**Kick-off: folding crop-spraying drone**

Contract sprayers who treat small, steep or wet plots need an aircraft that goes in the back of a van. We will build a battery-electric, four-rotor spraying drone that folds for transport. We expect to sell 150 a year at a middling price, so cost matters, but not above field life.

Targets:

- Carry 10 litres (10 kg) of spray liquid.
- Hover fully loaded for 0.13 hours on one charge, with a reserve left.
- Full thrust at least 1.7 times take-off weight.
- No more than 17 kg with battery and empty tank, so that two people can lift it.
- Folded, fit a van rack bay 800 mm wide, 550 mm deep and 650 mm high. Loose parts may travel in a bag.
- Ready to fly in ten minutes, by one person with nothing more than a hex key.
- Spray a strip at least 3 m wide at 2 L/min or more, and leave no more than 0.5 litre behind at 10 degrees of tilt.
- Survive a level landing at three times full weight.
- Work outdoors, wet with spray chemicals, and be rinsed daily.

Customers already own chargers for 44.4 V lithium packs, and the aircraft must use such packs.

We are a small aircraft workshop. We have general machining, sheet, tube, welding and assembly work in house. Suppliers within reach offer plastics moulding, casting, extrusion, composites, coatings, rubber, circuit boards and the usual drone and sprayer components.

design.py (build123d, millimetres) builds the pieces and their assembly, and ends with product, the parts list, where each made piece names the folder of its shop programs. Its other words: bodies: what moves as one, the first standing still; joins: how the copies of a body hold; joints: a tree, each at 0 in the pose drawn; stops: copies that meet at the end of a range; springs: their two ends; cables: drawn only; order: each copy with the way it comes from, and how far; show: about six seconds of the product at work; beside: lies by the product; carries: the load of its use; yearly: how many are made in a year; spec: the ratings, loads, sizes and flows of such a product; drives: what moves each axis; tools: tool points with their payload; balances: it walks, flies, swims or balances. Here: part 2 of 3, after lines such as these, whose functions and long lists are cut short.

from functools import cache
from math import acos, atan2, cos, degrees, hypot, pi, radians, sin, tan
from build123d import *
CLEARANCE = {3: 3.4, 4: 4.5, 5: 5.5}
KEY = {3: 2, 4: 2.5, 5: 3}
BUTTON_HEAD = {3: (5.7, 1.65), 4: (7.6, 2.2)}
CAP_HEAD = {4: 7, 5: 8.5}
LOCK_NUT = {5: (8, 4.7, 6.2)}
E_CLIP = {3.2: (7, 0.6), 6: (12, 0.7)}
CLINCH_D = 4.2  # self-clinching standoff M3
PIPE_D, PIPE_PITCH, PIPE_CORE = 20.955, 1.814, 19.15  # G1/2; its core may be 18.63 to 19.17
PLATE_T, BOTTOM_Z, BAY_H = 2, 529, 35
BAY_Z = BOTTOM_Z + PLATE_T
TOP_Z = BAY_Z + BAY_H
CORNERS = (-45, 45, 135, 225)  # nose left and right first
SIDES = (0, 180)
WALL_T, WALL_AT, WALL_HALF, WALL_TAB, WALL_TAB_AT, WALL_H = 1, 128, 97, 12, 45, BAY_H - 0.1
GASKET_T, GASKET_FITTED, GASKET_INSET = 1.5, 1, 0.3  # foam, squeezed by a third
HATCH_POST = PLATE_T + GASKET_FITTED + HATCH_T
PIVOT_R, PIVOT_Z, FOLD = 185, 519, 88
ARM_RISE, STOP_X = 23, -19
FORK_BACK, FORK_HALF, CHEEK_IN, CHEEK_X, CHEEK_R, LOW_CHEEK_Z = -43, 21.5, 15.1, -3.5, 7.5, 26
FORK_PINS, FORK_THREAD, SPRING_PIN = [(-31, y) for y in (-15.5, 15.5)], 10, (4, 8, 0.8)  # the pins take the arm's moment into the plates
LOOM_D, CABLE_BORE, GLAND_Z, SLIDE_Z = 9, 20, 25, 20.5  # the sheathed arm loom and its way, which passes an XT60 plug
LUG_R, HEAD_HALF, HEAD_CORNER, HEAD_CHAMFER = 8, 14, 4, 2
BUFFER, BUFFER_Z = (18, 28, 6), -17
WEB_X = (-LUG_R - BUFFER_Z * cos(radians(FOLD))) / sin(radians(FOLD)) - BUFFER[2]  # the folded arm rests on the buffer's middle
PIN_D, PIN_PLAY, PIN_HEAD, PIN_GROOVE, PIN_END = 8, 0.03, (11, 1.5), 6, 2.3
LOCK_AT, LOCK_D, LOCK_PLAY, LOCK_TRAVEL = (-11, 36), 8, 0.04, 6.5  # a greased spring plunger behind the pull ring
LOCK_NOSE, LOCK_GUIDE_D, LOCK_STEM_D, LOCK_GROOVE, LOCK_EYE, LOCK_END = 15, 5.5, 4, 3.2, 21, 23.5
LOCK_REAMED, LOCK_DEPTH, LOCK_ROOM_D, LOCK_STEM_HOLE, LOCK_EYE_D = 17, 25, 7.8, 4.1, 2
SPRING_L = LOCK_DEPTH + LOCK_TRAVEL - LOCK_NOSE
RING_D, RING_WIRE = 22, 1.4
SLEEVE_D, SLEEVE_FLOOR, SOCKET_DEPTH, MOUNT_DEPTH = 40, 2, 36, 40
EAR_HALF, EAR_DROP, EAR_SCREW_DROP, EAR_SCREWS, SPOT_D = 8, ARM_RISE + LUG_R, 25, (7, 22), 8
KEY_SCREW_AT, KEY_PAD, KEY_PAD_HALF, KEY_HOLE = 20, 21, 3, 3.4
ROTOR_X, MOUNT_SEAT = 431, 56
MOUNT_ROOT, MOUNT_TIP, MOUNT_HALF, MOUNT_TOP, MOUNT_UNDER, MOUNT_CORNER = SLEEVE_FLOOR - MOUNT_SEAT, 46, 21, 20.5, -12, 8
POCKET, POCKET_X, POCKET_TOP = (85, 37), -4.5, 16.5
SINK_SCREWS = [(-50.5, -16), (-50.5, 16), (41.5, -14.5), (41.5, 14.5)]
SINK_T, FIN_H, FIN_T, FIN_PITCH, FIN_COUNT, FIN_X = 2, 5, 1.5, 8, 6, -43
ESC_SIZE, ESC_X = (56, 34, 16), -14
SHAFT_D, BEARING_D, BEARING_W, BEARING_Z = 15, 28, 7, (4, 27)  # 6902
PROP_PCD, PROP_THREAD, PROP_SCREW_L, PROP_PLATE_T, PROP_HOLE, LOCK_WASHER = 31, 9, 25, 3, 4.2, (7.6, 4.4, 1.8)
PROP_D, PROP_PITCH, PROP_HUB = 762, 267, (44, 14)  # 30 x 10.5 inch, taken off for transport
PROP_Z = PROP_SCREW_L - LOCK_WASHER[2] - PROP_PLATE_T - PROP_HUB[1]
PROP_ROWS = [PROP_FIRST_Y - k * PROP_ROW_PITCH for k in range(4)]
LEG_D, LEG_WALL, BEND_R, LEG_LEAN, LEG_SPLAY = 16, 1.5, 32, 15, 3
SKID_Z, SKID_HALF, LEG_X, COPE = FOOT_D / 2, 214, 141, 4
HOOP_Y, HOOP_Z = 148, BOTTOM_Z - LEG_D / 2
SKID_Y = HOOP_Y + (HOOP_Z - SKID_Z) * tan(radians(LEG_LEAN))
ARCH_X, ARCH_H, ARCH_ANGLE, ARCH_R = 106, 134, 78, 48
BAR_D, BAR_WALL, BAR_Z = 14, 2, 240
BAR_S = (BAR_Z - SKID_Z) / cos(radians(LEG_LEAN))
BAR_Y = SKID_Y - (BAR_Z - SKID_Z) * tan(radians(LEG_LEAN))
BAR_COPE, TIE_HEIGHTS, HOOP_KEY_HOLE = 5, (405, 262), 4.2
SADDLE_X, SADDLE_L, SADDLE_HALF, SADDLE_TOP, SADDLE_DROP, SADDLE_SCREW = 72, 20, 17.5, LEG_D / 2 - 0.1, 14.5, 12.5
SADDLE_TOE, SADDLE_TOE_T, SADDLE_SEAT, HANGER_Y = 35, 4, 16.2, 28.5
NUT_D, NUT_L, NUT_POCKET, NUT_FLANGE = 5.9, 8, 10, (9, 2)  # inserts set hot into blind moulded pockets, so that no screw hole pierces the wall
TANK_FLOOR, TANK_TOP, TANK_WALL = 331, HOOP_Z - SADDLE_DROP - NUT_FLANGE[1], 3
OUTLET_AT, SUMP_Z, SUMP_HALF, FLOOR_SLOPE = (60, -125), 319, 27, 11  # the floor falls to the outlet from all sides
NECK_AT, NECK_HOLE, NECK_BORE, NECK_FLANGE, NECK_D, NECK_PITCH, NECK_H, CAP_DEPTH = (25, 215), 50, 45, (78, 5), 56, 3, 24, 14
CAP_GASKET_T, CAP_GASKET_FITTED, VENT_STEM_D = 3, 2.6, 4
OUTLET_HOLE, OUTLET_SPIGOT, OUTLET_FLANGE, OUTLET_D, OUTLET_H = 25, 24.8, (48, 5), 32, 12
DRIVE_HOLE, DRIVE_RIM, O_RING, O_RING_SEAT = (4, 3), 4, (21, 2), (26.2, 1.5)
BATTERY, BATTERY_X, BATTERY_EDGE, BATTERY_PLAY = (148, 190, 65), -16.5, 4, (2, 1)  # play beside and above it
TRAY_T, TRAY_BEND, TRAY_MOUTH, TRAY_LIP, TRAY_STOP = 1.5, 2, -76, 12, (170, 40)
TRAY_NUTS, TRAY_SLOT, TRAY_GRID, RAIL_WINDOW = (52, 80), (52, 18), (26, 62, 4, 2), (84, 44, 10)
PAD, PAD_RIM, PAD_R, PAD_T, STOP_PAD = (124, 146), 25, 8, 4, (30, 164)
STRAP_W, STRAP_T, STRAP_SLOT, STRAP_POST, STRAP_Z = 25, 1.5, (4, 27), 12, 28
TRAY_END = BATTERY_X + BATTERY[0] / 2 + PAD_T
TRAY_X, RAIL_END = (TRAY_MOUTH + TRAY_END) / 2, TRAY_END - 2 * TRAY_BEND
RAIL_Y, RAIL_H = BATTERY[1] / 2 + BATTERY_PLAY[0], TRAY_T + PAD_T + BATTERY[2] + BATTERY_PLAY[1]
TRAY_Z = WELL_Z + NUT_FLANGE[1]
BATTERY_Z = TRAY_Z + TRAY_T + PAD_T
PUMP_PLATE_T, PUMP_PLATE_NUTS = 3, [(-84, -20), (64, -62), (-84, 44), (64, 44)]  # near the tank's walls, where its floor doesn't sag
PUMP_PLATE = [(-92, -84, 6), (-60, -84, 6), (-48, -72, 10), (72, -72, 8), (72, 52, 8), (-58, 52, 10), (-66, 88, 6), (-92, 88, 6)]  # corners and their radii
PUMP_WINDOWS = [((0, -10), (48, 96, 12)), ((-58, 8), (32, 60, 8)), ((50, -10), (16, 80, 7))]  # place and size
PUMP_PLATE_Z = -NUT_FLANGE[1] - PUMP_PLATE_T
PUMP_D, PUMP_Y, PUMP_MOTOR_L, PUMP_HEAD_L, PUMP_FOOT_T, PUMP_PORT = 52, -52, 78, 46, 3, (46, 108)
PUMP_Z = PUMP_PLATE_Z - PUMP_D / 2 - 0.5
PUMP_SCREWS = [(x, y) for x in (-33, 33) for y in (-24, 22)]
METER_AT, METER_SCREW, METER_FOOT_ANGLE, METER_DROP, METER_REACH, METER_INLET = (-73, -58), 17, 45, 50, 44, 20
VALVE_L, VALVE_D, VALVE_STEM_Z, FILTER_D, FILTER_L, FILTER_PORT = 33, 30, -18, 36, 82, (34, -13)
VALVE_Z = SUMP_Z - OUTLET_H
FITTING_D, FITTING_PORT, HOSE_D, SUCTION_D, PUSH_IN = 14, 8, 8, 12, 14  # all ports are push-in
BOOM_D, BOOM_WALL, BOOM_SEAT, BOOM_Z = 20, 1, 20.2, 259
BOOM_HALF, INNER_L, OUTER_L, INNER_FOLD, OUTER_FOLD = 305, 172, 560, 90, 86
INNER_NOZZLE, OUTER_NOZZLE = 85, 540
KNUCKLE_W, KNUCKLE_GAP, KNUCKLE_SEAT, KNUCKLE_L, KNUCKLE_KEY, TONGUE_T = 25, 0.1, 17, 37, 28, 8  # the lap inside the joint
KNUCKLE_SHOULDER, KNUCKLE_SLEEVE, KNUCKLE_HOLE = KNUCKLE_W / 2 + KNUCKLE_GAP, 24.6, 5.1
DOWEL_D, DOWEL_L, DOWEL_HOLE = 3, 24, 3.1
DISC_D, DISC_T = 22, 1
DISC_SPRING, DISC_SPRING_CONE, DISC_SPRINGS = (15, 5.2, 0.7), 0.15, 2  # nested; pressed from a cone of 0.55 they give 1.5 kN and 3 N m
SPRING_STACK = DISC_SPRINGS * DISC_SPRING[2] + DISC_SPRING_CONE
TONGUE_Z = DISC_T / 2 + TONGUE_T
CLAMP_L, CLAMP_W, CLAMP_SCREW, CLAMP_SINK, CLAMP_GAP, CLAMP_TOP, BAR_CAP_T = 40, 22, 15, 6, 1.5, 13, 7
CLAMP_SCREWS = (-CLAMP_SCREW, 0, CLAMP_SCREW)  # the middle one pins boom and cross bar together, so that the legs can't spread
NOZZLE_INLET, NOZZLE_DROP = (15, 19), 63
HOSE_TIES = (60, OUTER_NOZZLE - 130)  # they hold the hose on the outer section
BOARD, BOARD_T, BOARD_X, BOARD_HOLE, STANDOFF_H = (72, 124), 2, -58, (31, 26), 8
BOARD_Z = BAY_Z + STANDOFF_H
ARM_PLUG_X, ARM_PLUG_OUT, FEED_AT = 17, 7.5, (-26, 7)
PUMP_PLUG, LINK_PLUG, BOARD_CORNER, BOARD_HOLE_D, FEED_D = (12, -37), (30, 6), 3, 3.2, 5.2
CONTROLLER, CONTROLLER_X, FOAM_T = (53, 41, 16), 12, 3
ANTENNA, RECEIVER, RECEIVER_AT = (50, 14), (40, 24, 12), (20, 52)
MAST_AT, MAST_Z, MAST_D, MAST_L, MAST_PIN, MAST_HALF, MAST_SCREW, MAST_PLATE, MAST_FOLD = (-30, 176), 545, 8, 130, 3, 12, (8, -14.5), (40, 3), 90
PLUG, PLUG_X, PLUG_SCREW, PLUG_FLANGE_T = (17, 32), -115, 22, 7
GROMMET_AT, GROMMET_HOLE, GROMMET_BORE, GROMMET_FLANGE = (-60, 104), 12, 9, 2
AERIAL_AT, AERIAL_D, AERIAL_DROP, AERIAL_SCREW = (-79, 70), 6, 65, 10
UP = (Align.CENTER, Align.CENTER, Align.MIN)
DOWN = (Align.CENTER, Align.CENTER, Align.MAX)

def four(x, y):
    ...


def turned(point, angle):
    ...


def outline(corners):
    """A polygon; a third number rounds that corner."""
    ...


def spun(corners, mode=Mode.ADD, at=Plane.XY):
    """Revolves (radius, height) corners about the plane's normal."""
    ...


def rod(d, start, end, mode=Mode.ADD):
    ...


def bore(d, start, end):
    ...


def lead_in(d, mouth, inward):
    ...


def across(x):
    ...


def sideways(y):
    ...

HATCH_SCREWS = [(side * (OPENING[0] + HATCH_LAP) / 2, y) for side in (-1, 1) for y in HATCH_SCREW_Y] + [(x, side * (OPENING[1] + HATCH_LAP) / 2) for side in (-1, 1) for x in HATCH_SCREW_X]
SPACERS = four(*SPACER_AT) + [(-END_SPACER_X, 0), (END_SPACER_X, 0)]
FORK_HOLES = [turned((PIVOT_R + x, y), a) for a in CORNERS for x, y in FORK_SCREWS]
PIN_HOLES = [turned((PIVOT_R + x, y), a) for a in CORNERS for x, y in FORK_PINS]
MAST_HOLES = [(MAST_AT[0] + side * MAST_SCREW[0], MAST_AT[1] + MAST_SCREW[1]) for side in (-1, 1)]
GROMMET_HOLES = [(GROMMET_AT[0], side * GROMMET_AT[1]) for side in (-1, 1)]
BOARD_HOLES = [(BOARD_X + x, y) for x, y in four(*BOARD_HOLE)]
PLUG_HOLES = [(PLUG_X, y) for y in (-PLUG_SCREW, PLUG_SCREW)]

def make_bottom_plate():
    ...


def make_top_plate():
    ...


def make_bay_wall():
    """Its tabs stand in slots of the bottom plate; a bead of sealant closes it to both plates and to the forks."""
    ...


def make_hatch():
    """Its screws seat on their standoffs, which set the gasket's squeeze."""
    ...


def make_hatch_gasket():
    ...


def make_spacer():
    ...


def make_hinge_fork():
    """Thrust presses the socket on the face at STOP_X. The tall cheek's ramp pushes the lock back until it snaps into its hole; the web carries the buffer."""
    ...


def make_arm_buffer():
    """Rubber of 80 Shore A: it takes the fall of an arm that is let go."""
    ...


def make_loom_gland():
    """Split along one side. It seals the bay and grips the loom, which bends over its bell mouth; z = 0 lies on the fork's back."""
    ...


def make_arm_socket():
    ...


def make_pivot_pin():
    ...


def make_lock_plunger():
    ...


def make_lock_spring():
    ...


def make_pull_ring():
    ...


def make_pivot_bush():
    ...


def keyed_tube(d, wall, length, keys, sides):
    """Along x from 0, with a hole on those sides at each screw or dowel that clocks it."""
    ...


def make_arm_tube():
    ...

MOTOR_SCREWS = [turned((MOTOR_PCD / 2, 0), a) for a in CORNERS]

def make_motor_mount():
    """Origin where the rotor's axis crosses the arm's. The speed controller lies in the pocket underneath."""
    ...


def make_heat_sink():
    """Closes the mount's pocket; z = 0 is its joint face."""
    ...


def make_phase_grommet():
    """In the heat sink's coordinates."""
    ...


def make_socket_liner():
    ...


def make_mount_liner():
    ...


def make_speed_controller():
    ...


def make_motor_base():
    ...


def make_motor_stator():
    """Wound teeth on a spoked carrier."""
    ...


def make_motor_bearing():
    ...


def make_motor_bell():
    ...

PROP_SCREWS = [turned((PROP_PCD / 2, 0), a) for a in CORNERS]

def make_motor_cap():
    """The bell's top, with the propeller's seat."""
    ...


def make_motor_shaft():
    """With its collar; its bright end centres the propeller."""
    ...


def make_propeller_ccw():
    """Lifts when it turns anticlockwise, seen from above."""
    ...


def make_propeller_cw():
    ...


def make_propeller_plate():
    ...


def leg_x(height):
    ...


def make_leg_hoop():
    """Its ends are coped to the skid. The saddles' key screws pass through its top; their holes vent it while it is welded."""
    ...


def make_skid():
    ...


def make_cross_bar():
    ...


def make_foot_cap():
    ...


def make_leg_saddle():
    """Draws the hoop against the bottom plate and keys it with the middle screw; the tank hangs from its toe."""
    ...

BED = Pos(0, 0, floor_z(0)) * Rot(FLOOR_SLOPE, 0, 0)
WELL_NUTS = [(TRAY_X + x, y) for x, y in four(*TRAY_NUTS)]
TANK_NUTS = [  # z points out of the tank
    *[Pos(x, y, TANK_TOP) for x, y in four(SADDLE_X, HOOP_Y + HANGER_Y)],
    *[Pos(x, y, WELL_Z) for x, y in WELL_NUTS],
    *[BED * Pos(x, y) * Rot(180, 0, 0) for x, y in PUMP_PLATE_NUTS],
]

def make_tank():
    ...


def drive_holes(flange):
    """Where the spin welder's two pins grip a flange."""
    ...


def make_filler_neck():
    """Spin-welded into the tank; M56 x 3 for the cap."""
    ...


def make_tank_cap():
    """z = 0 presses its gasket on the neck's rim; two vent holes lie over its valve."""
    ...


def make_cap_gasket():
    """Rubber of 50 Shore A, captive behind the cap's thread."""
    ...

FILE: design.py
def make_cap_valve():
    """Its umbrella lets air in as the pump draws; the dome on its hollow stem lets it out at 3 kPa, above the liquid's head."""
    stem = VENT_STEM_D / 2
    with BuildPart() as valve:
        spun([(0, 5.5), (stem - 1, 5.5), (stem - 1, -2), (3, -2), (7.5, -0.5), (7.5, 0), (stem, 0), (stem, 3), (stem + 0.8, 3), (stem - 0.5, 6), (0, 6)])
    return valve.part


def make_outlet_boss():
    """Spin-welded into the sump, with z down; tapped G1/2, with a seat for an O-ring."""
    (flange_d, flange_t), (seat_d, seat_depth), spigot = OUTLET_FLANGE, O_RING_SEAT, OUTLET_SPIGOT / 2
    with BuildPart() as boss:
        spun([(PIPE_D / 2, -TANK_WALL), (spigot, -TANK_WALL), (spigot, 0), (flange_d / 2, 0), (flange_d / 2, flange_t), (OUTLET_D / 2, flange_t), (OUTLET_D / 2, OUTLET_H),
              (seat_d / 2, OUTLET_H), (seat_d / 2, OUTLET_H - seat_depth), (PIPE_D / 2, OUTLET_H - seat_depth)])
        for x, y, z in drive_holes(OUTLET_FLANGE):
            bore(DRIVE_HOLE[0], (x, y, z), (x, y, z - DRIVE_HOLE[1]))
    return boss.part


def make_tank_insert():
    """What is screwed on bears on its flange."""
    r, (flange_d, flange_t) = NUT_D / 2, NUT_FLANGE
    with BuildPart() as insert:
        spun([(2, flange_t), (flange_d / 2, flange_t), (flange_d / 2, 0), (r, 0), (r, -NUT_L), (2, -NUT_L)])
    return insert.part


# ---------------------------------------------------------------- battery

def tray_floor_holes():
    with BuildSketch() as sketch:
        with Locations(WELL_NUTS):
            Circle(CLEARANCE[5] / 2)
        with Locations((TRAY_X, 0)), GridLocations(*TRAY_GRID):
            SlotOverall(*TRAY_SLOT, rotation=90)
    return sketch.sketch


def tray_rail_holes():
    """Seen from the side."""
    with BuildSketch() as sketch:
        with Locations((TRAY_MOUTH + STRAP_POST + STRAP_SLOT[0] / 2, STRAP_Z)):
            RectangleRounded(*STRAP_SLOT, 1)
        with Locations((TRAY_X + STRAP_POST / 2, RAIL_H / 2)):
            RectangleRounded(*RAIL_WINDOW)
    return sketch.sketch


def make_battery_tray():
    """The pack slides in from the tail, between two rails and under their lips, up to the end stop."""
    t, inner, outer, (stop_w, stop_h), lip = TRAY_T, TRAY_BEND, TRAY_BEND + TRAY_T, TRAY_STOP, RAIL_Y - TRAY_LIP
    rail = [(RAIL_Y + t, 0, outer), (RAIL_Y + t, RAIL_H + t, outer), (lip, RAIL_H + t), (lip, RAIL_H), (RAIL_Y, RAIL_H, inner), (RAIL_Y, t, inner)]
    stop = [(RAIL_END, 0), (TRAY_END + t, 0, outer), (TRAY_END + t, stop_h), (TRAY_END, stop_h), (TRAY_END, t, inner), (RAIL_END, t)]
    with BuildPart() as tray:
        extrude(across(TRAY_MOUTH) * outline(rail + [(-y, *rest) for y, *rest in reversed(rail)]), amount=RAIL_END - TRAY_MOUTH, dir=(1, 0, 0))
        extrude(Plane.XZ * outline(stop), amount=stop_w / 2, both=True)
        extrude(tray_floor_holes(), amount=t, mode=Mode.SUBTRACT)
        extrude(Plane.XZ * tray_rail_holes(), amount=RAIL_Y + t, both=True, mode=Mode.SUBTRACT)
    return tray.part


def make_battery_pad():
    with BuildPart() as pad:
        with BuildSketch():
            RectangleRounded(*PAD, PAD_R)
            RectangleRounded(PAD[0] - 2 * PAD_RIM, PAD[1] - 2 * PAD_RIM, PAD_R, mode=Mode.SUBTRACT)
        extrude(amount=PAD_T)
    return pad.part


def make_stop_pad():
    """Between the pack and the tray's end stop."""
    with BuildPart() as pad:
        with BuildSketch():
            RectangleRounded(*STOP_PAD, PAD_R)
        extrude(amount=PAD_T)
    return pad.part


def make_battery():
    with BuildPart() as battery:
        Box(*BATTERY, align=UP)
        fillet(battery.edges(), BATTERY_EDGE)
    return battery.part


def make_battery_strap():
    """Through the slots of both rails and across the pack's end, which it draws against the stop."""
    slot, out, back = TRAY_MOUTH + STRAP_POST, RAIL_Y + TRAY_T, BATTERY_X - BATTERY[0] / 2
    side = [(slot, out), (TRAY_MOUTH, out), (back, BATTERY[1] / 2 - 1, BATTERY_EDGE)]
    held = outline(side + [(x, -y, *rest) for x, y, *rest in reversed(side)])
    band = offset(held, STRAP_T)
    with BuildPart() as strap:
        with BuildSketch():
            add(band)
            add(held, mode=Mode.SUBTRACT)
            with Locations((slot + STRAP_T - STRAP_POST / 2, 0)):
                Rectangle(STRAP_POST, 2 * RAIL_Y)
                Rectangle(2 * STRAP_POST, 2 * (RAIL_Y - STRAP_T), mode=Mode.SUBTRACT)
        extrude(amount=STRAP_W / 2, both=True)
    return strap.part


# ---------------------------------------------------------------- pump and fittings

METER_HOLES = [turned((r, 0), METER_FOOT_ANGLE) for r in (-METER_SCREW, METER_SCREW)]
METER_SCREWS = [(METER_AT[0] + x, METER_AT[1] + y) for x, y in METER_HOLES]
AERIAL_SCREWS = [(AERIAL_AT[0], AERIAL_AT[1] + y) for y in (-AERIAL_SCREW, AERIAL_SCREW)]
PLATE_SCREWS = PUMP_SCREWS + METER_SCREWS + AERIAL_SCREWS


def make_pump_plate():
    with BuildPart() as plate:
        with BuildSketch():
            add(outline(PUMP_PLATE))
            for at, size in PUMP_WINDOWS:
                with Locations(at):
                    RectangleRounded(*size, mode=Mode.SUBTRACT)
            with Locations(PUMP_PLATE_NUTS):
                Circle(CLEARANCE[5] / 2, mode=Mode.SUBTRACT)
            with Locations(PLATE_SCREWS):
                Circle(3 / 2, mode=Mode.SUBTRACT)
        extrude(amount=PUMP_PLATE_T)
    return plate.part


def make_pump_body():
    """Along y from the motor's end: can, eccentric chamber, valve head with its two ports, foot."""
    foot, head, (reach, port) = PUMP_PLATE_Z - PUMP_FOOT_T - PUMP_Z, PUMP_MOTOR_L + PUMP_HEAD_L, PUMP_PORT
    with BuildPart() as pump:
        rod(PUMP_D, (0, 0, 0), (0, PUMP_MOTOR_L, 0))
        with BuildSketch(sideways(head)):
            RectangleRounded(PUMP_D, PUMP_D - 2, 10)
        extrude(amount=PUMP_HEAD_L)
        with BuildSketch(Plane.XY.offset(foot)), Locations((0, PUMP_SCREWS[1][1] / 2 + PUMP_SCREWS[0][1] / 2 - PUMP_Y)):
            RectangleRounded(78, 60, 6)
        extrude(amount=PUMP_FOOT_T)
        for side, d in ((1, SUCTION_D), (-1, HOSE_D)):
            rod(d + 6, (0, port, 0), (side * reach, port, 0))
            bore(d, (side * reach, port, 0), (side * (reach - PUSH_IN), port, 0))
        bore(7, (-reach, port, 0), (reach, port, 0))
        bore(PUMP_D - 9, (0, 0, 0), (0, 2, 0))
        bore(PUMP_D - 14, (0, 2, 0), (0, PUMP_MOTOR_L - 6, 0))
        bore(6.05, (0, 0, 0), (0, PUMP_MOTOR_L + 18, 0))
        bore(26, (0, PUMP_MOTOR_L, 0), (0, PUMP_MOTOR_L + 14, 0))
        for x, y in PUMP_SCREWS:
            bore(CLEARANCE[3], (x, y - PUMP_Y, foot), (x, y - PUMP_Y, foot + PUMP_FOOT_T))
    return pump.part


def make_pump_end_shield():
    with BuildPart() as shield:
        spun([(3.03, 4), (7, 4), (8, 0), (PUMP_D / 2 - 4.5, 0), (PUMP_D / 2 - 4.5, -2), (6, -2), (6, -6), (3.03, -6)], at=Plane.XZ)
    return shield.part


def make_pump_rotor():
    """Shaft, armature and the eccentric that works the diaphragm."""
    with BuildPart() as rotor:
        rod(6, (0, -4, 0), (0, PUMP_MOTOR_L + 17, 0))
        rod(10, (0, 6.1, 0), (0, PUMP_MOTOR_L - 6.1, 0))
        rod(PUMP_D - 15, (0, 20, 0), (0, PUMP_MOTOR_L - 14, 0))
        rod(19, (1.5, PUMP_MOTOR_L + 4, 0), (1.5, PUMP_MOTOR_L + 10, 0))
    return rotor.part


def make_flow_meter():
    """Hangs from z = 0; in at +y, out at -x."""
    with BuildPart() as meter:
        with BuildSketch():
            SlotCenterToCenter(2 * METER_SCREW, 12, rotation=METER_FOOT_ANGLE)
            with Locations(METER_HOLES):
                Circle(CLEARANCE[3] / 2, mode=Mode.SUBTRACT)
        extrude(amount=-PUMP_FOOT_T)
        spun([(0, 0), (9, 0), (9, -METER_DROP - 12, 3), (0, -METER_DROP - 12)])
        rod(16, (0, 0, -METER_DROP), (-24, 0, -METER_DROP))
        rod(FITTING_D, (0, 0, -METER_DROP), (0, METER_INLET, -METER_DROP))
        bore(7, (0, METER_INLET, -METER_DROP), (0, -2, -METER_DROP))
        bore(HOSE_D, (0, METER_INLET, -METER_DROP), (0, METER_INLET - PUSH_IN, -METER_DROP))
        bore(8, (5, 0, -METER_DROP), (-24, 0, -METER_DROP))
    return meter.part


def make_meter_outlet():
    with BuildPart() as outlet:
        spun([(4, 24), (5, 24), (5, 36), (7, 36), (7, METER_REACH), (4, METER_REACH)], at=Plane((0, 0, -METER_DROP), z_dir=(-1, 0, 0)))
    return outlet.part


def make_valve_body():
    """G1/2 male above, G1/2 female below."""
    r, z = VALVE_D / 2, VALVE_STEM_Z
    with BuildPart() as valve:
        spun([(5, 12), (PIPE_D / 2, 12), (PIPE_D / 2, 0), (r, 0), (r, -VALVE_L - 6), (PIPE_D / 2, -VALVE_L - 6), (PIPE_D / 2, 4 - VALVE_L), (5, 4 - VALVE_L)])
        rod(16, (0, -10, z), (0, -19, z))
        with Locations((0, 0, z)):
            Sphere(9.05, mode=Mode.SUBTRACT)
        bore(7.05, (0, 0, z), (0, -19, z))
    return valve.part


def make_valve_handle():
    with BuildPart() as handle:
        Sphere(9)
        rod(7, (0, 0, 0), (0, -20, 0))
        bore(10, (-10, 0, 0), (10, 0, 0))
        extrude(sideways(-19.2) * outline([(-25, -5, 4), (0, -9, 9), (17, -6, 4), (17, 6, 4), (0, 9, 9), (-25, 5, 4)]), amount=9, dir=(0, -1, 0))
    return handle.part


def make_filter():
    """Head with its outlet port, and the bowl round a mesh sleeve."""
    r, (reach, port) = FILTER_D / 2, FILTER_PORT
    with BuildPart() as strainer:
        spun([(5, 9), (PIPE_D / 2, 9), (PIPE_D / 2, 0), (r, 0, 3), (r, -22), (r + 1, -22), (r + 1, -29), (r - 0.5, -29), (r - 1.5, 8 - FILTER_L, 6), (7, -FILTER_L), (4, -FILTER_L),
              (4, 3 - FILTER_L), (r - 4, 11 - FILTER_L), (r - 3, -5), (10, -5), (10, -60), (9, -60), (9, -5), (5, -5)])
        rod(SUCTION_D + 5, (0, r - 2.5, port), (0, reach, port))
        bore(8, (0, 11, port), (0, reach, port))
        bore(SUCTION_D, (0, reach - PUSH_IN, port), (0, reach, port))
    return strainer.part


def make_filter_drain():
    with BuildPart() as drain:
        spun([(0, 2), (4, 2), (4, 0), (7, 0), (7, -8), (0, -8)])
        spun([(0, 0), (5.5, 0), (6, 18), (3, 38), (0, 38)], at=Plane((0, 0, -5), z_dir=(-sin(radians(20)), 0, -cos(radians(20)))))
    return drain.part


def make_y_piece():
    """Push-in: in at +y, two outlets upward; z = 0 lies on the tube."""
    z = FITTING_D / 2
    with BuildPart() as piece:
        rod(FITTING_D, (-15, 0, z), (15, 0, z))
        fillet(piece.edges().filter_by(GeomType.CIRCLE), 2)
        rod(12, (FITTING_PORT, 0, z), (FITTING_PORT, 18, z))
        for x in (-FITTING_PORT, FITTING_PORT):
            rod(11.5, (x, 0, z + 1), (x, 0, 18))
            bore(HOSE_D, (x, 0, 18), (x, 0, z - 3.5))
        bore(5, (FITTING_PORT, 18, z), (FITTING_PORT, 0, z))
        bore(HOSE_D, (FITTING_PORT, 18, z), (FITTING_PORT, 6, z))
        bore(4, (-FITTING_PORT, 0, z), (FITTING_PORT, 0, z))
    return piece.part


def make_tee():
    """Push-in: in at -x, out along y; z = 0 lies against the tube."""
    z = -FITTING_D / 2
    with BuildPart() as tee:
        rod(FITTING_D, (0, -20, z), (0, 20, z))
        rod(FITTING_D - 1, (0, 0, z), (-20, 0, z))
        bore(HOSE_D, (0, -20, z), (0, 20, z))
        bore(HOSE_D - 1, (0, 0, z), (-20, 0, z))
        bore(HOSE_D, (PUSH_IN - 20, 0, z), (-20, 0, z))
    return tee.part


def cable_tie(d, reach, width, tail):
    """Round a tube of d along x, and round what stands on it up to reach."""
    def loop(t):
        with BuildSketch(Plane.YZ) as sketch:
            Circle(d / 2 + t)
            with Locations((0, reach - width / 2)):
                Circle(width / 2 + t)
            make_hull()
        return sketch.sketch
    outer, inner = loop(1), loop(0)
    with BuildPart() as tie:
        extrude(outer, amount=1.75, both=True)
        with Locations((0, 0, -d / 2 - 0.5)):
            Box(5, 5, 4, align=DOWN)
            Box(3.5, 1, tail, align=DOWN)
        extrude(inner, amount=3, both=True, mode=Mode.SUBTRACT)
    return tie.part


def make_leg_tie():
    return cable_tie(LEG_D, LEG_D / 2 + 5, 5, 14)


def make_transport_tie():
    return cable_tie(LEG_D, LEG_D / 2 + 1, 4, 36)


def make_arch_tie():
    return cable_tie(LEG_D, LEG_D / 2 + FITTING_D, FITTING_D, 10)


def make_boom_tie():
    return cable_tie(FITTING_D, FITTING_D / 2 + BOOM_D, BOOM_D, 5)


def make_hose_tie():
    return cable_tie(BOOM_D, BOOM_D / 2 + HOSE_D, HOSE_D, 5)


# ---------------------------------------------------------------- boom

def boom_keys(length, ends):
    at = KNUCKLE_KEY - KNUCKLE_SEAT
    return (at, length - at)[:ends], [(0, 0, 1), (0, 0, -1)]


CENTRE_TUBE_L, INNER_TUBE_L, OUTER_TUBE_L = 2 * (BOOM_HALF - KNUCKLE_SEAT), INNER_L - 2 * KNUCKLE_SEAT, OUTER_L - KNUCKLE_SEAT
CENTRE_KEYS, INNER_KEYS, OUTER_KEYS = boom_keys(CENTRE_TUBE_L, 2), boom_keys(INNER_TUBE_L, 2), boom_keys(OUTER_TUBE_L, 1)
CENTRE_SCREWS = (CENTRE_TUBE_L / 2 - BAR_Y, CENTRE_TUBE_L / 2 + BAR_Y)


def make_centre_tube():
    dowelled = keyed_tube(BOOM_D, BOOM_WALL, CENTRE_TUBE_L, *CENTRE_KEYS)
    with BuildPart() as tube:
        add(dowelled)
        for x in CENTRE_SCREWS:
            bore(CLEARANCE[4], (x, 0, -BOOM_D), (x, 0, BOOM_D))
    return tube.part


def make_inner_tube():
    return keyed_tube(BOOM_D, BOOM_WALL, INNER_TUBE_L, *INNER_KEYS)


def make_outer_tube():
    return keyed_tube(BOOM_D, BOOM_WALL, OUTER_TUBE_L, *OUTER_KEYS)


def tongue_outline():
    half = KNUCKLE_W / 2
    return outline([(KNUCKLE_SHOULDER, -half), (KNUCKLE_SHOULDER, half), (-half, half), (-half, -half, half + 0.5)])


def make_boom_knuckle():
    """Half of a lap joint; its mate is the same piece turned over. The tongue's square corner stops it straight, its flank when folded."""
    half, shoulder = KNUCKLE_W / 2, KNUCKLE_SHOULDER
    with BuildPart() as knuckle:
        extrude(Plane.XY.offset(DISC_T / 2) * tongue_outline(), amount=TONGUE_T)
        with Locations((shoulder, 0, 0)):
            Box(KNUCKLE_SEAT - shoulder, KNUCKLE_W, KNUCKLE_W, align=(Align.MIN, Align.CENTER, Align.CENTER))
        rod(KNUCKLE_SLEEVE, (KNUCKLE_SEAT, 0, 0), (KNUCKLE_L, 0, 0))
        bore(BOOM_SEAT, (KNUCKLE_SEAT, 0, 0), (KNUCKLE_L, 0, 0))
        lead_in(BOOM_SEAT, (KNUCKLE_L, 0, 0), (-1, 0, 0))
        bore(KNUCKLE_HOLE, (0, 0, 0), (0, 0, half))
        bore(DOWEL_HOLE, (KNUCKLE_KEY, 0, -half), (KNUCKLE_KEY, 0, half))
    return knuckle.part


def make_friction_disc():
    with BuildPart() as disc:
        Cylinder(DISC_D / 2, DISC_T)
        Hole(5.3 / 2)
    return disc.part


def make_ring_nut():
    with BuildPart() as nut:
        spun([(0, 0), (6, 0), (4.5, 16), (0, 16)])
        with Locations((0, 0, 24)):
            Torus(8, 2, rotation=(90, 0, 0))
        bore(5, (0, 0, 0), (0, 0, 14))
    return nut.part


CLAMP_FOOT = BAR_Z + BAR_D / 2 - CLAMP_SINK - BOOM_Z


def make_boom_cradle():
    """Lies on the cross bar and carries the boom, whose axis is y."""
    with BuildPart() as cradle:
        with Locations((0, 0, CLAMP_FOOT)):
            Box(CLAMP_L, CLAMP_W, -CLAMP_FOOT - CLAMP_GAP, align=UP)
        bore(BOOM_D, (0, -CLAMP_W, 0), (0, CLAMP_W, 0))
        bore(BAR_D, (-CLAMP_L, 0, BAR_Z - BOOM_Z), (CLAMP_L, 0, BAR_Z - BOOM_Z))
        for x in CLAMP_SCREWS:
            bore(CLEARANCE[4], (x, 0, 0), (x, 0, CLAMP_FOOT))
    return cradle.part


def make_bar_cap():
    """Closes round the cross bar, whose axis is x, and takes the clamp's screws."""
    with BuildPart() as cap:
        with Locations((0, 0, CLAMP_SINK - BAR_D / 2)):
            Box(CLAMP_L, CLAMP_W, CLAMP_SINK + BAR_CAP_T, align=DOWN)
        bore(BAR_D, (-CLAMP_L, 0, 0), (CLAMP_L, 0, 0))
        for x in CLAMP_SCREWS:
            bore(4, (x, 0, 0), (x, 0, -BAR_D / 2 - BAR_CAP_T))
    return cap.part


def boom_cap_profile():
    half = CLAMP_L / 2
    with BuildSketch() as sketch:
        add(outline([(-half, CLAMP_GAP), (half, CLAMP_GAP), (half, CLAMP_TOP, 1), (-half, CLAMP_TOP, 1)]))
        Circle(BOOM_D / 2, mode=Mode.SUBTRACT)
    return sketch.sketch


def make_boom_cap():
    with BuildPart() as cap:
        extrude(Plane.XZ * boom_cap_profile(), amount=CLAMP_W / 2, both=True)
        for x in CLAMP_SCREWS:
            bore(CLEARANCE[4], (x, 0, 0), (x, 0, CLAMP_TOP))
    return cap.part


def make_nozzle_body():
    """For a 20 mm boom along x: inlet on top, check valve toward -x."""
    (y, top), valve = NOZZLE_INLET, -46
    with BuildPart() as body:
        rod(32, (-12, 0, 0), (12, 0, 0))
        with Locations((0, y, 0)):
            Box(24, 26, 2 * top - 4)
        fillet(body.edges().filter_by(Axis.X).group_by(Axis.Y)[-1], 9)
        rod(14, (0, y, 0), (0, y, top))
        spun([(0, -12), (12.5, -12), (13.5, -34, 3), (9, -37), (9, -NOZZLE_DROP), (0, -NOZZLE_DROP)])
        spun([(0, 0), (9, 0), (9, 13), (16.5, 15, 4), (16.5, 39, 6), (0, 39)], at=Plane((0, 0, valve), z_dir=(-1, 0, 0)))
        for angle in range(0, 360, 45):
            flute = turned((18.5, 0), angle + 22.5)
            bore(7, (-19, flute[0], valve + flute[1]), (-40, flute[0], valve + flute[1]))
        bore(BOOM_D, (-13, 0, 0), (13, 0, 0))
        bore(8, (0, y + 0.5, top), (0, y + 0.5, 8))
        bore(4, (0, y, 9), (0, y, -11))
        bore(4, (0, y + 0.5, -9), (0, -0.5, -24))
        bore(5, (0, 0, -21), (0, 0, -NOZZLE_DROP))
    return body.part


def make_nozzle_cap():
    """Bayonet cap with a flat fan tip; the fan lies along the boom."""
    with BuildPart() as cap:
        spun([(2.5, 0), (13, 0, 1), (13, -21, 2), (7, -22), (5.5, -29), (0.5, -29), (2.5, -24)])
        with PolarLocations(13, 4, 45), Locations((0, 0, -3)):
            Box(7, 4, 18, align=DOWN)
        with Locations((0, 0, -27)):
            Box(14, 1.2, 3, align=DOWN, mode=Mode.SUBTRACT)
    return cap.part


def make_tube_plug():
    with BuildPart() as plug:
        spun([(0, 2), (BOOM_D / 2, 2, 1), (BOOM_D / 2, 0), (BOOM_D / 2 - BOOM_WALL + 0.1, 0), (BOOM_D / 2 - BOOM_WALL + 0.1, -9), (7.5, -9), (7.5, 0), (0, 0)])
    return plug.part


# ---------------------------------------------------------------- electronics

def make_power_board():
    with BuildPart() as board:
        with BuildSketch():
            RectangleRounded(*BOARD, BOARD_CORNER)
            with Locations(four(*BOARD_HOLE)):
                Circle(BOARD_HOLE_D / 2, mode=Mode.SUBTRACT)
            with Locations(FEED_AT, (FEED_AT[0], -FEED_AT[1])):
                Circle(FEED_D / 2, mode=Mode.SUBTRACT)
        extrude(amount=BOARD_T)
    return board.part


def make_standoff(length):
    with BuildPart() as standoff:
        Cylinder(CLINCH_D / 2, length, align=UP)
        Hole(3 / 2)
    return standoff.part


def cased(size, radius):
    with BuildPart() as unit:
        Box(*size, align=UP)
        fillet(unit.edges().filter_by(Axis.Z), radius)
    return unit.part


def make_flight_controller():
    return cased(CONTROLLER, 4)


def make_controller_pad():
    return cased((*CONTROLLER[:2], FOAM_T), 4)


def make_receiver_pad():
    return cased((*RECEIVER[:2], FOAM_T), 2)


def make_receiver():
    return cased(RECEIVER, 2)


def make_antenna():
    d, high = ANTENNA
    with BuildPart() as antenna:
        spun([(0, 0), (d / 2 - 1, 0), (d / 2, 1), (d / 2, high, 6), (0, high)])
    return antenna.part


def make_mast_base():
    """Origin on the hinge; its slot stops the mast upright and folded, and its detent holds it at either stop."""
    foot, r = BAY_Z - MAST_Z, MAST_D / 2
    with BuildPart() as base:
        extrude(Plane.YZ * outline([(-20, foot), (-9, foot), (8, -8, 3), (8, 8, 7), (-8, 8, 2), (-20, -5, 3)]), amount=MAST_HALF, both=True)
        with Locations((0, -r, -r)):
            Box(MAST_D + 0.1, 20, 20, align=(Align.CENTER, Align.MIN, Align.MIN), mode=Mode.SUBTRACT)
        bore(MAST_PIN + 0.05, (-MAST_HALF, 0, 0), (MAST_HALF, 0, 0))
        for side in (-1, 1):
            bore(3, (side * MAST_SCREW[0], MAST_SCREW[1], foot), (side * MAST_SCREW[0], MAST_SCREW[1], foot + 6))
    return base.part


def make_mast():
    """Folded along y. Raised, it holds the antenna and its compass clear of the metal deck and the power leads."""
    r, (plate_d, plate_t) = MAST_D / 2, MAST_PLATE
    with BuildPart() as mast:
        extrude(Plane.YZ * outline([(-r, -r, r - 0.5), (16, -r), (16, r), (-r, r, r - 0.5)]), amount=r, both=True)
        rod(MAST_PIN, (-MAST_HALF, 0, 0), (MAST_HALF, 0, 0))
        rod(MAST_D - 2, (0, 0, 0), (0, MAST_L, 0))
        rod(plate_d, (0, MAST_L - plate_t, 0), (0, MAST_L, 0))
    return mast.part


def make_battery_socket():
    """QS8 socket in its panel holder, whose flange lies on z = 0."""
    with BuildPart() as socket:
        with BuildSketch():
            RectangleRounded(PLUG[0] + 4, 2 * PLUG_SCREW + 10, 4)
            with Locations((0, -PLUG_SCREW), (0, PLUG_SCREW)):
                Circle(3 / 2, mode=Mode.SUBTRACT)
        extrude(amount=PLUG_FLANGE_T)
        with Locations((0, 0, -10)):
            Box(*PLUG, 18, align=UP)
            Box(PLUG[0] - 2.4, PLUG[1] - 2.4, 9, align=UP, mode=Mode.SUBTRACT)
    return socket.part


def make_battery_plug():
    with BuildPart() as plug:
        Box(*PLUG, 18, align=DOWN)
        Box(PLUG[0] - 2.36, PLUG[1] - 2.36, 8.5, align=UP)
    return plug.part


def make_grommet():
    r, inner, lip = GROMMET_HOLE / 2, GROMMET_BORE / 2, GROMMET_FLANGE
    with BuildPart() as grommet:
        spun([(inner, -lip), (r + lip, -lip, 1), (r + lip, 0), (r, 0), (r, PLATE_T), (r + lip, PLATE_T), (r + lip, PLATE_T + lip, 1), (inner, PLATE_T + lip)])
    return grommet.part


def make_aerial():
    """Hangs from z = 0 under the tank, in sight of the ground all round."""
    r = AERIAL_D / 2
    with BuildPart() as aerial:
        with BuildSketch():
            SlotCenterToCenter(2 * AERIAL_SCREW, 10, rotation=90)
            with Locations((0, -AERIAL_SCREW), (0, AERIAL_SCREW)):
                Circle(CLEARANCE[3] / 2, mode=Mode.SUBTRACT)
        extrude(amount=-PUMP_FOOT_T)
        spun([(0, 0), (5, 0), (5, -12), (r, -18), (r, -AERIAL_DROP, 2), (0, -AERIAL_DROP)])
    return aerial.part


# ---------------------------------------------------------------- standard parts

def screw(m, length, head, key, socket_top, socket_depth):
    with BuildPart() as part:
        spun([(0, -length), (m / 2 - 0.4, -length), (m / 2, 0.4 - length), (m / 2, 0), *head, (0, socket_top)])
        with BuildSketch(Plane.XY.offset(socket_top)):
            RegularPolygon(key / 2, 6, major_radius=False)
        extrude(amount=-socket_depth, mode=Mode.SUBTRACT)
    return part.part


def make_button_screw(m, length):
    d, high = BUTTON_HEAD[m]
    return screw(m, length, [(d / 2, 0), (d / 2, 0.15 * high), (0.42 * d, 0.6 * high), (0.25 * d, high)], KEY[m], high, 0.6 * high)


def make_cap_screw(m, length):
    r = CAP_HEAD[m] / 2
    return screw(m, length, [(r, 0), (r, 0.9 * m), (0.9 * r, m)], m - 1, m, 0.55 * m)


def make_lock_nut(m):
    flats, hexagon, high = LOCK_NUT[m]
    with BuildPart() as nut:
        with BuildSketch():
            RegularPolygon(flats / 2, 6, major_radius=False)
        extrude(amount=hexagon)
        Cylinder(0.46 * flats, high, align=UP)
        Hole(m / 2)
    return nut.part


def make_dowel():
    with BuildPart() as dowel:
        Cylinder(DOWEL_D / 2, DOWEL_L, align=UP)
        chamfer(dowel.edges().filter_by(GeomType.CIRCLE), 0.3)
    return dowel.part


def make_spring_pin():
    d, length, wall = SPRING_PIN
    with BuildPart() as pin:
        spun([(d / 2 - wall, 0), (d / 2, 0), (d / 2, 0.7 - length), (d / 2 - 0.25, -length), (d / 2 - wall, -length)])
        Box(d, 0.3, length, align=(Align.MIN, Align.CENTER, Align.MAX), mode=Mode.SUBTRACT)
    return pin.part


def make_disc_spring():
    outer, inner, t = DISC_SPRING
    with BuildPart() as spring:
        spun([(outer / 2, 0), (outer / 2, t), (inner / 2, t + DISC_SPRING_CONE), (inner / 2, DISC_SPRING_CONE)])
    return spring.part


def make_lock_washer():
    outer, inner, t = LOCK_WASHER
    with BuildPart() as washer:
        Cylinder(outer / 2, t, align=UP)
        Hole(inner / 2)
    return washer.part


def make_o_ring():
    with BuildPart() as ring:
        Torus(sum(O_RING) / 2, O_RING[1] / 2)
    return ring.part


def make_e_clip(groove):
    d, t = E_CLIP[groove]
    with BuildPart() as clip:
        with BuildSketch():
            Circle(d / 2)
            Circle(groove / 2, mode=Mode.SUBTRACT)
            Rectangle(d, 0.82 * groove, align=(Align.MIN, Align.CENTER), mode=Mode.SUBTRACT)
        extrude(amount=t)
    return clip.part


# ---------------------------------------------------------------- places

OVER = Rot(180, 0, 0)
TO_PLUS_Y, TO_MINUS_Y = Rot(-90, 0, 0), Rot(90, 0, 0)
FORKS = [Rot(0, 0, angle) * Pos(PIVOT_R, 0, PIVOT_Z) for angle in CORNERS]
PIVOTS = [fork * turn for fork, turn in zip(FORKS, (OVER, Rot()) * 2)]  # each pin's head faces away from the leg hoop, so that it can be drawn in service
ARMS = [fork * Rot(0, FOLD, 0) for fork in FORKS]
LOCKS = [arm * Pos(LOCK_AT[0], 0, LOCK_AT[1]) * TO_PLUS_Y for arm in ARMS]
MOUNTS = [arm * Pos(ROTOR_X, 0, ARM_RISE) for arm in ARMS]
MOTORS = [mount * Pos(0, 0, MOUNT_TOP) for mount in MOUNTS]
CLAMP_MOUTHS = [[(arm * Pos(SOCKET_DEPTH, 0, ARM_RISE), -1, SOCKET_DEPTH), (mount * Pos(-MOUNT_SEAT - MOUNT_DEPTH, 0, 0), 1, MOUNT_DEPTH)] for arm, mount in zip(ARMS, MOUNTS)]
HALVES = [Rot(0, 0, side) for side in SIDES]
LEGS = [half * Pos(0, -SKID_Y, SKID_Z) * Rot(90 - LEG_LEAN, 0, 0) for half in HALVES]
SADDLES = [Pos(x, y, HOOP_Z) * Rot(0, 0, 0 if y > 0 else 180) for x, y in four(SADDLE_X, HOOP_Y)]
ARCHES = [Pos((leg * Pos(0, ARCH_H)).position) * half for leg, half in zip(LEGS, HALVES)]
CRADLES = [half * Pos(0, -BAR_Y, BOOM_Z) for half in HALVES]
ROOTS = [half * Pos(0, -BOOM_HALF, BOOM_Z) * Rot(0, 0, -90) for half in HALVES]  # x points outward
INNERS = [root * Rot(0, 0, -INNER_FOLD) for root in ROOTS]
ELBOWS = [inner * Pos(INNER_L, 0, 0) for inner in INNERS]
OUTERS = [elbow * Rot(0, 0, -OUTER_FOLD) for elbow in ELBOWS]
KNUCKLES = [place * Rot(0, 180, 0) for place in ROOTS + ELBOWS] + INNERS + OUTERS
NOZZLES = [inner * Pos(INNER_NOZZLE, 0, 0) for inner in INNERS] + [outer * Pos(OUTER_NOZZLE, 0, 0) for outer in OUTERS]
PUMP = BED * Pos(0, PUMP_Y, PUMP_Z)
METER = BED * Pos(*METER_AT, PUMP_PLATE_Z)
AERIAL = BED * Pos(*AERIAL_AT, PUMP_PLATE_Z)

MAST = Pos(*MAST_AT, MAST_Z)
CAP = Pos(*NECK_AT, TANK_TOP + NECK_H + CAP_GASKET_FITTED)
HUBS = [Pos(0, y, PROP_Z) for y in PROP_ROWS]
VALVE = Pos(*OUTLET_AT, VALVE_Z)
FILTER = VALVE * Pos(0, 0, -VALVE_L - 6)
TEE = Pos(0, 0, BOOM_Z - BOOM_D / 2)
LEG_TIES = [LEGS[0] * Pos(-leg_x(s), s) * Rot(0, 0, 90 - LEG_SPLAY) * OVER for s in TIE_HEIGHTS]
TRANSPORT_TIE = LEGS[0] * Pos(leg_x(TIE_HEIGHTS[1]), TIE_HEIGHTS[1]) * Rot(0, 0, 90 + LEG_SPLAY) * Rot(-90, 0, 0)

if __name__ == "__main__":
    fork, socket, arm_tube, mount, sink = make_hinge_fork(), make_arm_socket(), make_arm_tube(), make_motor_mount(), make_heat_sink()
    pin, bush, plunger, spring, ring = make_pivot_pin(), make_pivot_bush(), make_lock_plunger(), make_lock_spring(), make_pull_ring()
    socket_liner, mount_liner, phase_grommet, buffer, spring_pin = make_socket_liner(), make_mount_liner(), make_phase_grommet(), make_arm_buffer(), make_spring_pin()
    base, stator, bearing, bell, motor_cap, shaft = make_motor_base(), make_motor_stator(), make_motor_bearing(), make_motor_bell(), make_motor_cap(), make_motor_shaft()
    esc, ccw, cw, wall, spacer, standoff = make_speed_controller(), make_propeller_ccw(), make_propeller_cw(), make_bay_wall(), make_spacer(), make_standoff(PLATE_T + STANDOFF_H)
    hoop, skid, bar, foot, saddle, insert = make_leg_hoop(), make_skid(), make_cross_bar(), make_foot_cap(), make_leg_saddle(), make_tank_insert()
    knuckle, disc, cradle, boom_cap, inner_tube, outer_tube = make_boom_knuckle(), make_friction_disc(), make_boom_cradle(), make_boom_cap(), make_inner_tube(), make_outer_tube()
    nozzle, nozzle_cap, tube_plug, y_piece, arch_tie, leg_tie = make_nozzle_body(), make_nozzle_cap(), make_tube_plug(), make_y_piece(), make_arch_tie(), make_leg_tie()
    m3_short, m3, m3_long, m4, m4_key = make_button_screw(3, 5), make_button_screw(3, 6), make_button_screw(3, 8), make_button_screw(4, 10), make_cap_screw(4, 25)
    m4_cap, m4_long, m5_cap, m5_nut, dowel = make_cap_screw(4, 16), make_cap_screw(4, 45), make_cap_screw(5, 30), make_lock_nut(5), make_dowel()
    hatch_post, gland, bar_cap, grommet, hose_tie = make_standoff(HATCH_POST), make_loom_gland(), make_bar_cap(), make_grommet(), make_hose_tie()
    pin_clip, lock_clip, disc_spring, ring_nut = make_e_clip(PIN_GROOVE), make_e_clip(LOCK_GROOVE), make_disc_spring(), make_ring_nut()
    prop_plate, prop_washer, prop_screw = make_propeller_plate(), make_lock_washer(), make_cap_screw(4, PROP_SCREW_L)
    assembly = Compound(children=[
        Pos(0, 0, BOTTOM_Z) * make_bottom_plate(),  # Bottom plate-1
        Pos(0, 0, TOP_Z) * make_top_plate(),  # Top plate-1
        Pos(0, 0, TOP_Z + PLATE_T) * make_hatch_gasket(),  # Hatch gasket-1
        Pos(0, 0, TOP_Z + PLATE_T + GASKET_FITTED) * make_hatch(),  # Hatch-1
        *[Pos(x, y, TOP_Z) * hatch_post for x, y in HATCH_SCREWS],  # Hatch standoff
        *[Pos(x, y, TOP_Z + HATCH_POST) * m3_short for x, y in HATCH_SCREWS],  # Hatch screw, nylon patch
        *[Rot(0, 0, angle) * Pos(0, WALL_AT + WALL_T / 2, BAY_Z + WALL_H / 2) * TO_MINUS_Y * wall for angle in range(0, 360, 90)],  # Bay wall
        *[Pos(x, y, BAY_Z) * spacer for x, y in SPACERS],  # Spacer
        *[Pos(x, y, z) * turn * m3 for z, turn in ((BOTTOM_Z, OVER), (TOP_Z + PLATE_T, Rot())) for x, y in SPACERS],  # Spacer screw, thread lock
        *[place * fork for place in FORKS],  # Hinge fork
        *[place * Pos(FORK_BACK, 0, GLAND_Z) * Plane.YZ.location * gland for place in FORKS],  # Loom gland
        *[place * Pos(WEB_X, 0, BUFFER_Z) * Rot(0, 90, 0) * buffer for place in FORKS],  # Arm buffer
        *[Pos(x, y, z) * turn * spring_pin for z, turn in ((BOTTOM_Z, OVER), (TOP_Z + PLATE_T, Rot())) for x, y in PIN_HOLES],  # Fork pin
        *[Pos(x, y, z) * turn * m4 for z, turn in ((BOTTOM_Z, OVER), (TOP_Z + PLATE_T, Rot())) for x, y in FORK_HOLES],  # Fork screw, thread lock
        *[place * Pos(0, -FORK_HALF, 0) * TO_PLUS_Y * pin for place in PIVOTS],  # Pivot pin
        *[place * Pos(0, FORK_HALF + 0.15, 0) * TO_PLUS_Y * pin_clip for place in PIVOTS],  # Pin clip
        *[place * socket for place in ARMS[:2]],  # Nose arm socket
        *[place * socket for place in ARMS[2:]],  # Tail arm socket
        *[place * turn * Pos(0, 0, HEAD_HALF) * bush for place in ARMS for turn in (TO_PLUS_Y, TO_MINUS_Y)],  # Pivot bush
        *[place * plunger for place in LOCKS],  # Lock plunger
        *[place * Pos(0, 0, LOCK_DEPTH - HEAD_HALF - SPRING_L) * spring for place in LOCKS],  # Lock spring
        *[place * Pos(0, 0, HEAD_HALF) * lock_clip for place in LOCKS],  # Lock clip
        *[place * Pos(0, 0, LOCK_EYE + RING_D / 2 - 0.1) * TO_MINUS_Y * ring for place in LOCKS],  # Pull ring
        *[place * Pos(0, 0, ARM_RISE) * arm_tube for place in ARMS[:2]],  # Nose arm tube
        *[place * Pos(0, 0, ARM_RISE) * arm_tube for place in ARMS[2:]],  # Tail arm tube
        *[place * mount for place in MOUNTS[:2]],  # Nose motor mount
        *[place * mount for place in MOUNTS[2:]],  # Tail motor mount
        *[place * Pos(way * x, -EAR_HALF, -EAR_SCREW_DROP) * TO_MINUS_Y * m4_cap for arm in CLAMP_MOUTHS for place, way, _ in arm for x in EAR_SCREWS],  # Clamp screw, thread lock
        *[place * Pos(way * (depth - KEY_SCREW_AT), -KEY_PAD, 0) * TO_MINUS_Y * m3_short for arm in CLAMP_MOUTHS for place, way, depth in arm],  # Arm key screw, thread lock
        *[place * Pos(0, 0, SLIDE_Z) * Rot(0, 90, 0) * socket_liner for place in ARMS],  # Socket liner
        *[place * Pos(-MOUNT_SEAT, 0, 0) * Rot(0, -90, 0) * mount_liner for place in MOUNTS],  # Mount liner
        *[place * Pos(0, 0, MOUNT_UNDER) * phase_grommet for place in MOUNTS],  # Phase grommet
        *[place * Pos(ESC_X, 0, MOUNT_UNDER) * esc for place in MOUNTS],  # Speed controller
        *[place * Pos(0, 0, MOUNT_UNDER) * sink for place in MOUNTS[:2]],  # Nose heat sink
        *[place * Pos(0, 0, MOUNT_UNDER) * sink for place in MOUNTS[2:]],  # Tail heat sink
        *[place * Pos(x, y, MOUNT_UNDER - SINK_T) * OVER * m3 for place in MOUNTS for x, y in SINK_SCREWS],  # Sink screw, thread lock
        *[place * base for place in MOTORS],  # Motor base
        *[place * stator for place in MOTORS],  # Motor stator
        *[place * Pos(0, 0, z) * bearing for place in MOTORS for z in BEARING_Z],  # Motor bearing
        *[place * bell for place in MOTORS],  # Motor rotor
        *[place * motor_cap for place in MOTORS],  # Motor cap
        *[place * shaft for place in MOTORS],  # Motor shaft
        *[place * Pos(x, y, POCKET_TOP) * OVER * m4 for place in MOUNTS for x, y in MOTOR_SCREWS],  # Motor screw, thread lock
        *[place * ccw for place in HUBS[:2]],  # Propeller CCW
        *[place * cw for place in HUBS[2:]],  # Propeller CW
        *[place * Pos(0, 0, PROP_HUB[1]) * prop_plate for place in HUBS],  # Propeller plate
        *[place * Pos(x, y, PROP_HUB[1] + PROP_PLATE_T) * prop_washer for place in HUBS for x, y in PROP_SCREWS],  # Propeller washer
        *[place * Pos(x, y, PROP_SCREW_L - PROP_Z) * prop_screw for place in HUBS for x, y in PROP_SCREWS],  # Propeller screw
        *[place * hoop for place in LEGS],  # Leg hoop
        *[place * skid for place in LEGS],  # Skid
        *[place * Pos(0, BAR_S) * bar for place in LEGS],  # Cross bar
        *[place * Pos(side * SKID_HALF, 0) * Rot(0, -side * 90, 0) * foot for place in LEGS for side in (-1, 1)],  # Foot cap
        *[place * saddle for place in SADDLES],  # Leg saddle
        *[place * Pos(0, y, BAY_Z - HOOP_Z) * m4_cap for place in SADDLES for y in (-SADDLE_SCREW, SADDLE_SCREW)],  # Saddle screw, thread lock
        *[place * Pos(0, 0, BAY_Z - HOOP_Z) * m4_key for place in SADDLES],  # Hoop key screw, thread lock
        Location() * make_tank(),  # Tank-1
        *[place * insert for place in TANK_NUTS],  # Tank insert
        *[place * Pos(0, HANGER_Y, SADDLE_TOE_T - SADDLE_DROP) * m4 for place in SADDLES],  # Tank screw, thread lock
        Pos(*NECK_AT, TANK_TOP) * make_filler_neck(),  # Filler neck-1
        CAP * make_tank_cap(),  # Tank cap-1
        CAP * make_cap_gasket(),  # Cap gasket-1
        CAP * make_cap_valve(),  # Cap valve-1
        Pos(*OUTLET_AT, SUMP_Z) * OVER * make_outlet_boss(),  # Outlet boss-1
        VALVE * Pos(0, 0, O_RING_SEAT[1] / 2) * make_o_ring(),  # Outlet seal-1
        VALVE * make_valve_body(),  # Valve body-1
        VALVE * Pos(0, 0, VALVE_STEM_Z) * make_valve_handle(),  # Valve handle-1
        FILTER * make_filter(),  # Filter-1
        FILTER * Pos(0, 0, -FILTER_L) * make_filter_drain(),  # Filter drain-1
        Pos(0, 0, TRAY_Z) * make_battery_tray(),  # Battery tray-1
        *[Pos(x, y, TRAY_Z + TRAY_T) * m4 for x, y in WELL_NUTS],  # Tray screw, thread lock
        Pos(TRAY_X, 0, TRAY_Z + TRAY_T) * make_battery_pad(),  # Battery pad-1
        Pos(TRAY_END, 0, BATTERY_Z + BATTERY_EDGE + STOP_PAD[0] / 2) * Rot(0, -90, 0) * make_stop_pad(),  # Stop pad-1
        Pos(BATTERY_X, 0, BATTERY_Z) * make_battery(),  # Battery-1
        Pos(0, 0, TRAY_Z + STRAP_Z) * make_battery_strap(),  # Battery strap-1
        BED * Pos(0, 0, PUMP_PLATE_Z) * make_pump_plate(),  # Pump plate-1
        *[BED * Pos(x, y, PUMP_PLATE_Z) * OVER * m4 for x, y in PUMP_PLATE_NUTS],  # Pump plate screw, thread lock
        PUMP * make_pump_body(),  # Pump body-1
        PUMP * make_pump_end_shield(),  # Pump end shield-1
        PUMP * make_pump_rotor(),  # Pump rotor-1
        METER * make_flow_meter(),  # Flow meter-1
        METER * make_meter_outlet(),  # Meter outlet-1
        *[BED * Pos(x, y, PUMP_PLATE_Z - PUMP_FOOT_T) * OVER * m3 for x, y in PUMP_SCREWS + METER_SCREWS],  # Pump screw, thread lock
        *[BED * Pos(x, y, PUMP_PLATE_Z - PUMP_FOOT_T) * OVER * m3 for x, y in AERIAL_SCREWS],  # Aerial screw, nylon patch
        *[place * cradle for place in CRADLES],  # Boom cradle
        *[place * boom_cap for place in CRADLES],  # Boom cap
        *[place * Pos(x, 0, CLAMP_TOP) * m4_long for place in CRADLES for x in CLAMP_SCREWS],  # Boom screw, thread lock
        *[place * Pos(0, 0, BAR_Z - BOOM_Z) * bar_cap for place in CRADLES],  # Bar cap
        Pos(0, -CENTRE_TUBE_L / 2, BOOM_Z) * Rot(0, 0, 90) * make_centre_tube(),  # Centre boom tube-1
        *[place * Pos(KNUCKLE_SEAT, 0, 0) * inner_tube for place in INNERS],  # Inner boom tube
        *[place * Pos(KNUCKLE_SEAT, 0, 0) * outer_tube for place in OUTERS],  # Outer boom tube
        *[place * Pos(OUTER_L, 0, 0) * Rot(0, 90, 0) * tube_plug for place in OUTERS],  # Tube plug
        *[place * knuckle for place in KNUCKLES],  # Boom knuckle
        *[place * Pos(KNUCKLE_KEY, 0, -DOWEL_L / 2) * dowel for place in KNUCKLES],  # Boom dowel
        *[place * disc for place in ROOTS + ELBOWS],  # Friction disc
        *[place * Pos(0, 0, TONGUE_Z) * m5_cap for place in ROOTS + ELBOWS],  # Knuckle screw
        *[place * OVER * Pos(0, 0, TONGUE_Z + k * DISC_SPRING[2]) * disc_spring for place in ROOTS + ELBOWS for k in range(DISC_SPRINGS)],  # Disc spring
        *[place * OVER * Pos(0, 0, TONGUE_Z + SPRING_STACK) * m5_nut for place in ROOTS],  # Knuckle nut
        *[place * OVER * Pos(0, 0, TONGUE_Z + SPRING_STACK) * ring_nut for place in ELBOWS],  # Ring nut
        *[place * nozzle for place in NOZZLES],  # Nozzle body
        *[place * Pos(0, 0, -NOZZLE_DROP) * nozzle_cap for place in NOZZLES],  # Nozzle cap
        *[place * Pos(0, 0, LEG_D / 2) * y_piece for place in ARCHES],  # Y piece
        *[place * arch_tie for place in ARCHES],  # Arch tie
        TEE * make_tee(),  # Tee-1
        TEE * Pos(0, 13, -FITTING_D / 2) * Rot(0, 0, 90) * make_boom_tie(),  # Boom tie-1
        *[place * Pos(x, 0, 0) * hose_tie for place in OUTERS for x in HOSE_TIES],  # Hose tie
        *[place * leg_tie for place in LEG_TIES],  # Leg tie
        TRANSPORT_TIE * make_transport_tie(),  # Transport tie-1
        *[Pos(x, y, BOTTOM_Z) * standoff for x, y in BOARD_HOLES],  # Board standoff
        Pos(BOARD_X, 0, BOARD_Z) * make_power_board(),  # Power board-1
        *[Pos(x, y, BOARD_Z + BOARD_T) * m3 for x, y in BOARD_HOLES],  # Board screw, thread lock
        Pos(CONTROLLER_X, 0, BAY_Z) * make_controller_pad(),  # Controller pad-1
        Pos(CONTROLLER_X, 0, BAY_Z + FOAM_T) * make_flight_controller(),  # Flight controller-1
        MAST * make_mast_base(),  # Mast base-1
        MAST * make_mast(),  # Mast-1
        *[Pos(x, y, BOTTOM_Z) * OVER * m3 for x, y in MAST_HOLES],  # Mast screw, thread lock
        MAST * Pos(0, MAST_L, 0) * TO_PLUS_Y * make_antenna(),  # GNSS antenna-1
        Pos(*RECEIVER_AT, BAY_Z) * make_receiver_pad(),  # Receiver pad-1
        Pos(*RECEIVER_AT, BAY_Z + FOAM_T) * make_receiver(),  # Radio receiver-1
        Pos(PLUG_X, 0, BAY_Z) * make_battery_socket(),  # Battery socket-1
        *[Pos(x, y, BOTTOM_Z) * OVER * m3_long for x, y in PLUG_HOLES],  # Socket screw
        Pos(PLUG_X, 0, BAY_Z - 10) * make_battery_plug(),  # Battery plug-1
        *[Pos(x, y, BOTTOM_Z) * grommet for x, y in GROMMET_HOLES],  # Grommet
        AERIAL * make_aerial(),  # Radio aerial-1
    ])


# ---------------------------------------------------------------- product

def named(piece, first, count=1):
    return [f"{piece}-{first + k + 1}" for k in range(count)]


def share(piece, k, count=1):
    """The copies of a piece that belong to the k-th arm, leg frame or boom."""
    return named(piece, k * count, count)


def of_arm(piece, k):
    return f"{('Nose', 'Tail')[k // 2]} {piece}-{k % 2 + 1}"


def point(place, *at):
    return [round(v, 3) for v in (place * Pos(*at)).position]


def way(place, *direction):
    return [round(v, 6) for v in (place * Pos(*direction)).position - place.position]


def put(copies, direction=(0, 0, 1), travel=40, place=Location()):
    return {"put": [copies] if isinstance(copies, str) else copies, "from": way(place, *direction), "travel": travel}


def along(copies, place, *moves):
    return {"put": [copies] if isinstance(copies, str) else copies, "path": [way(place, *move) for move in moves]}


def made(folder, material, finish, **more):
    return {"folder": folder, "material": material, "finish": finish, **more}
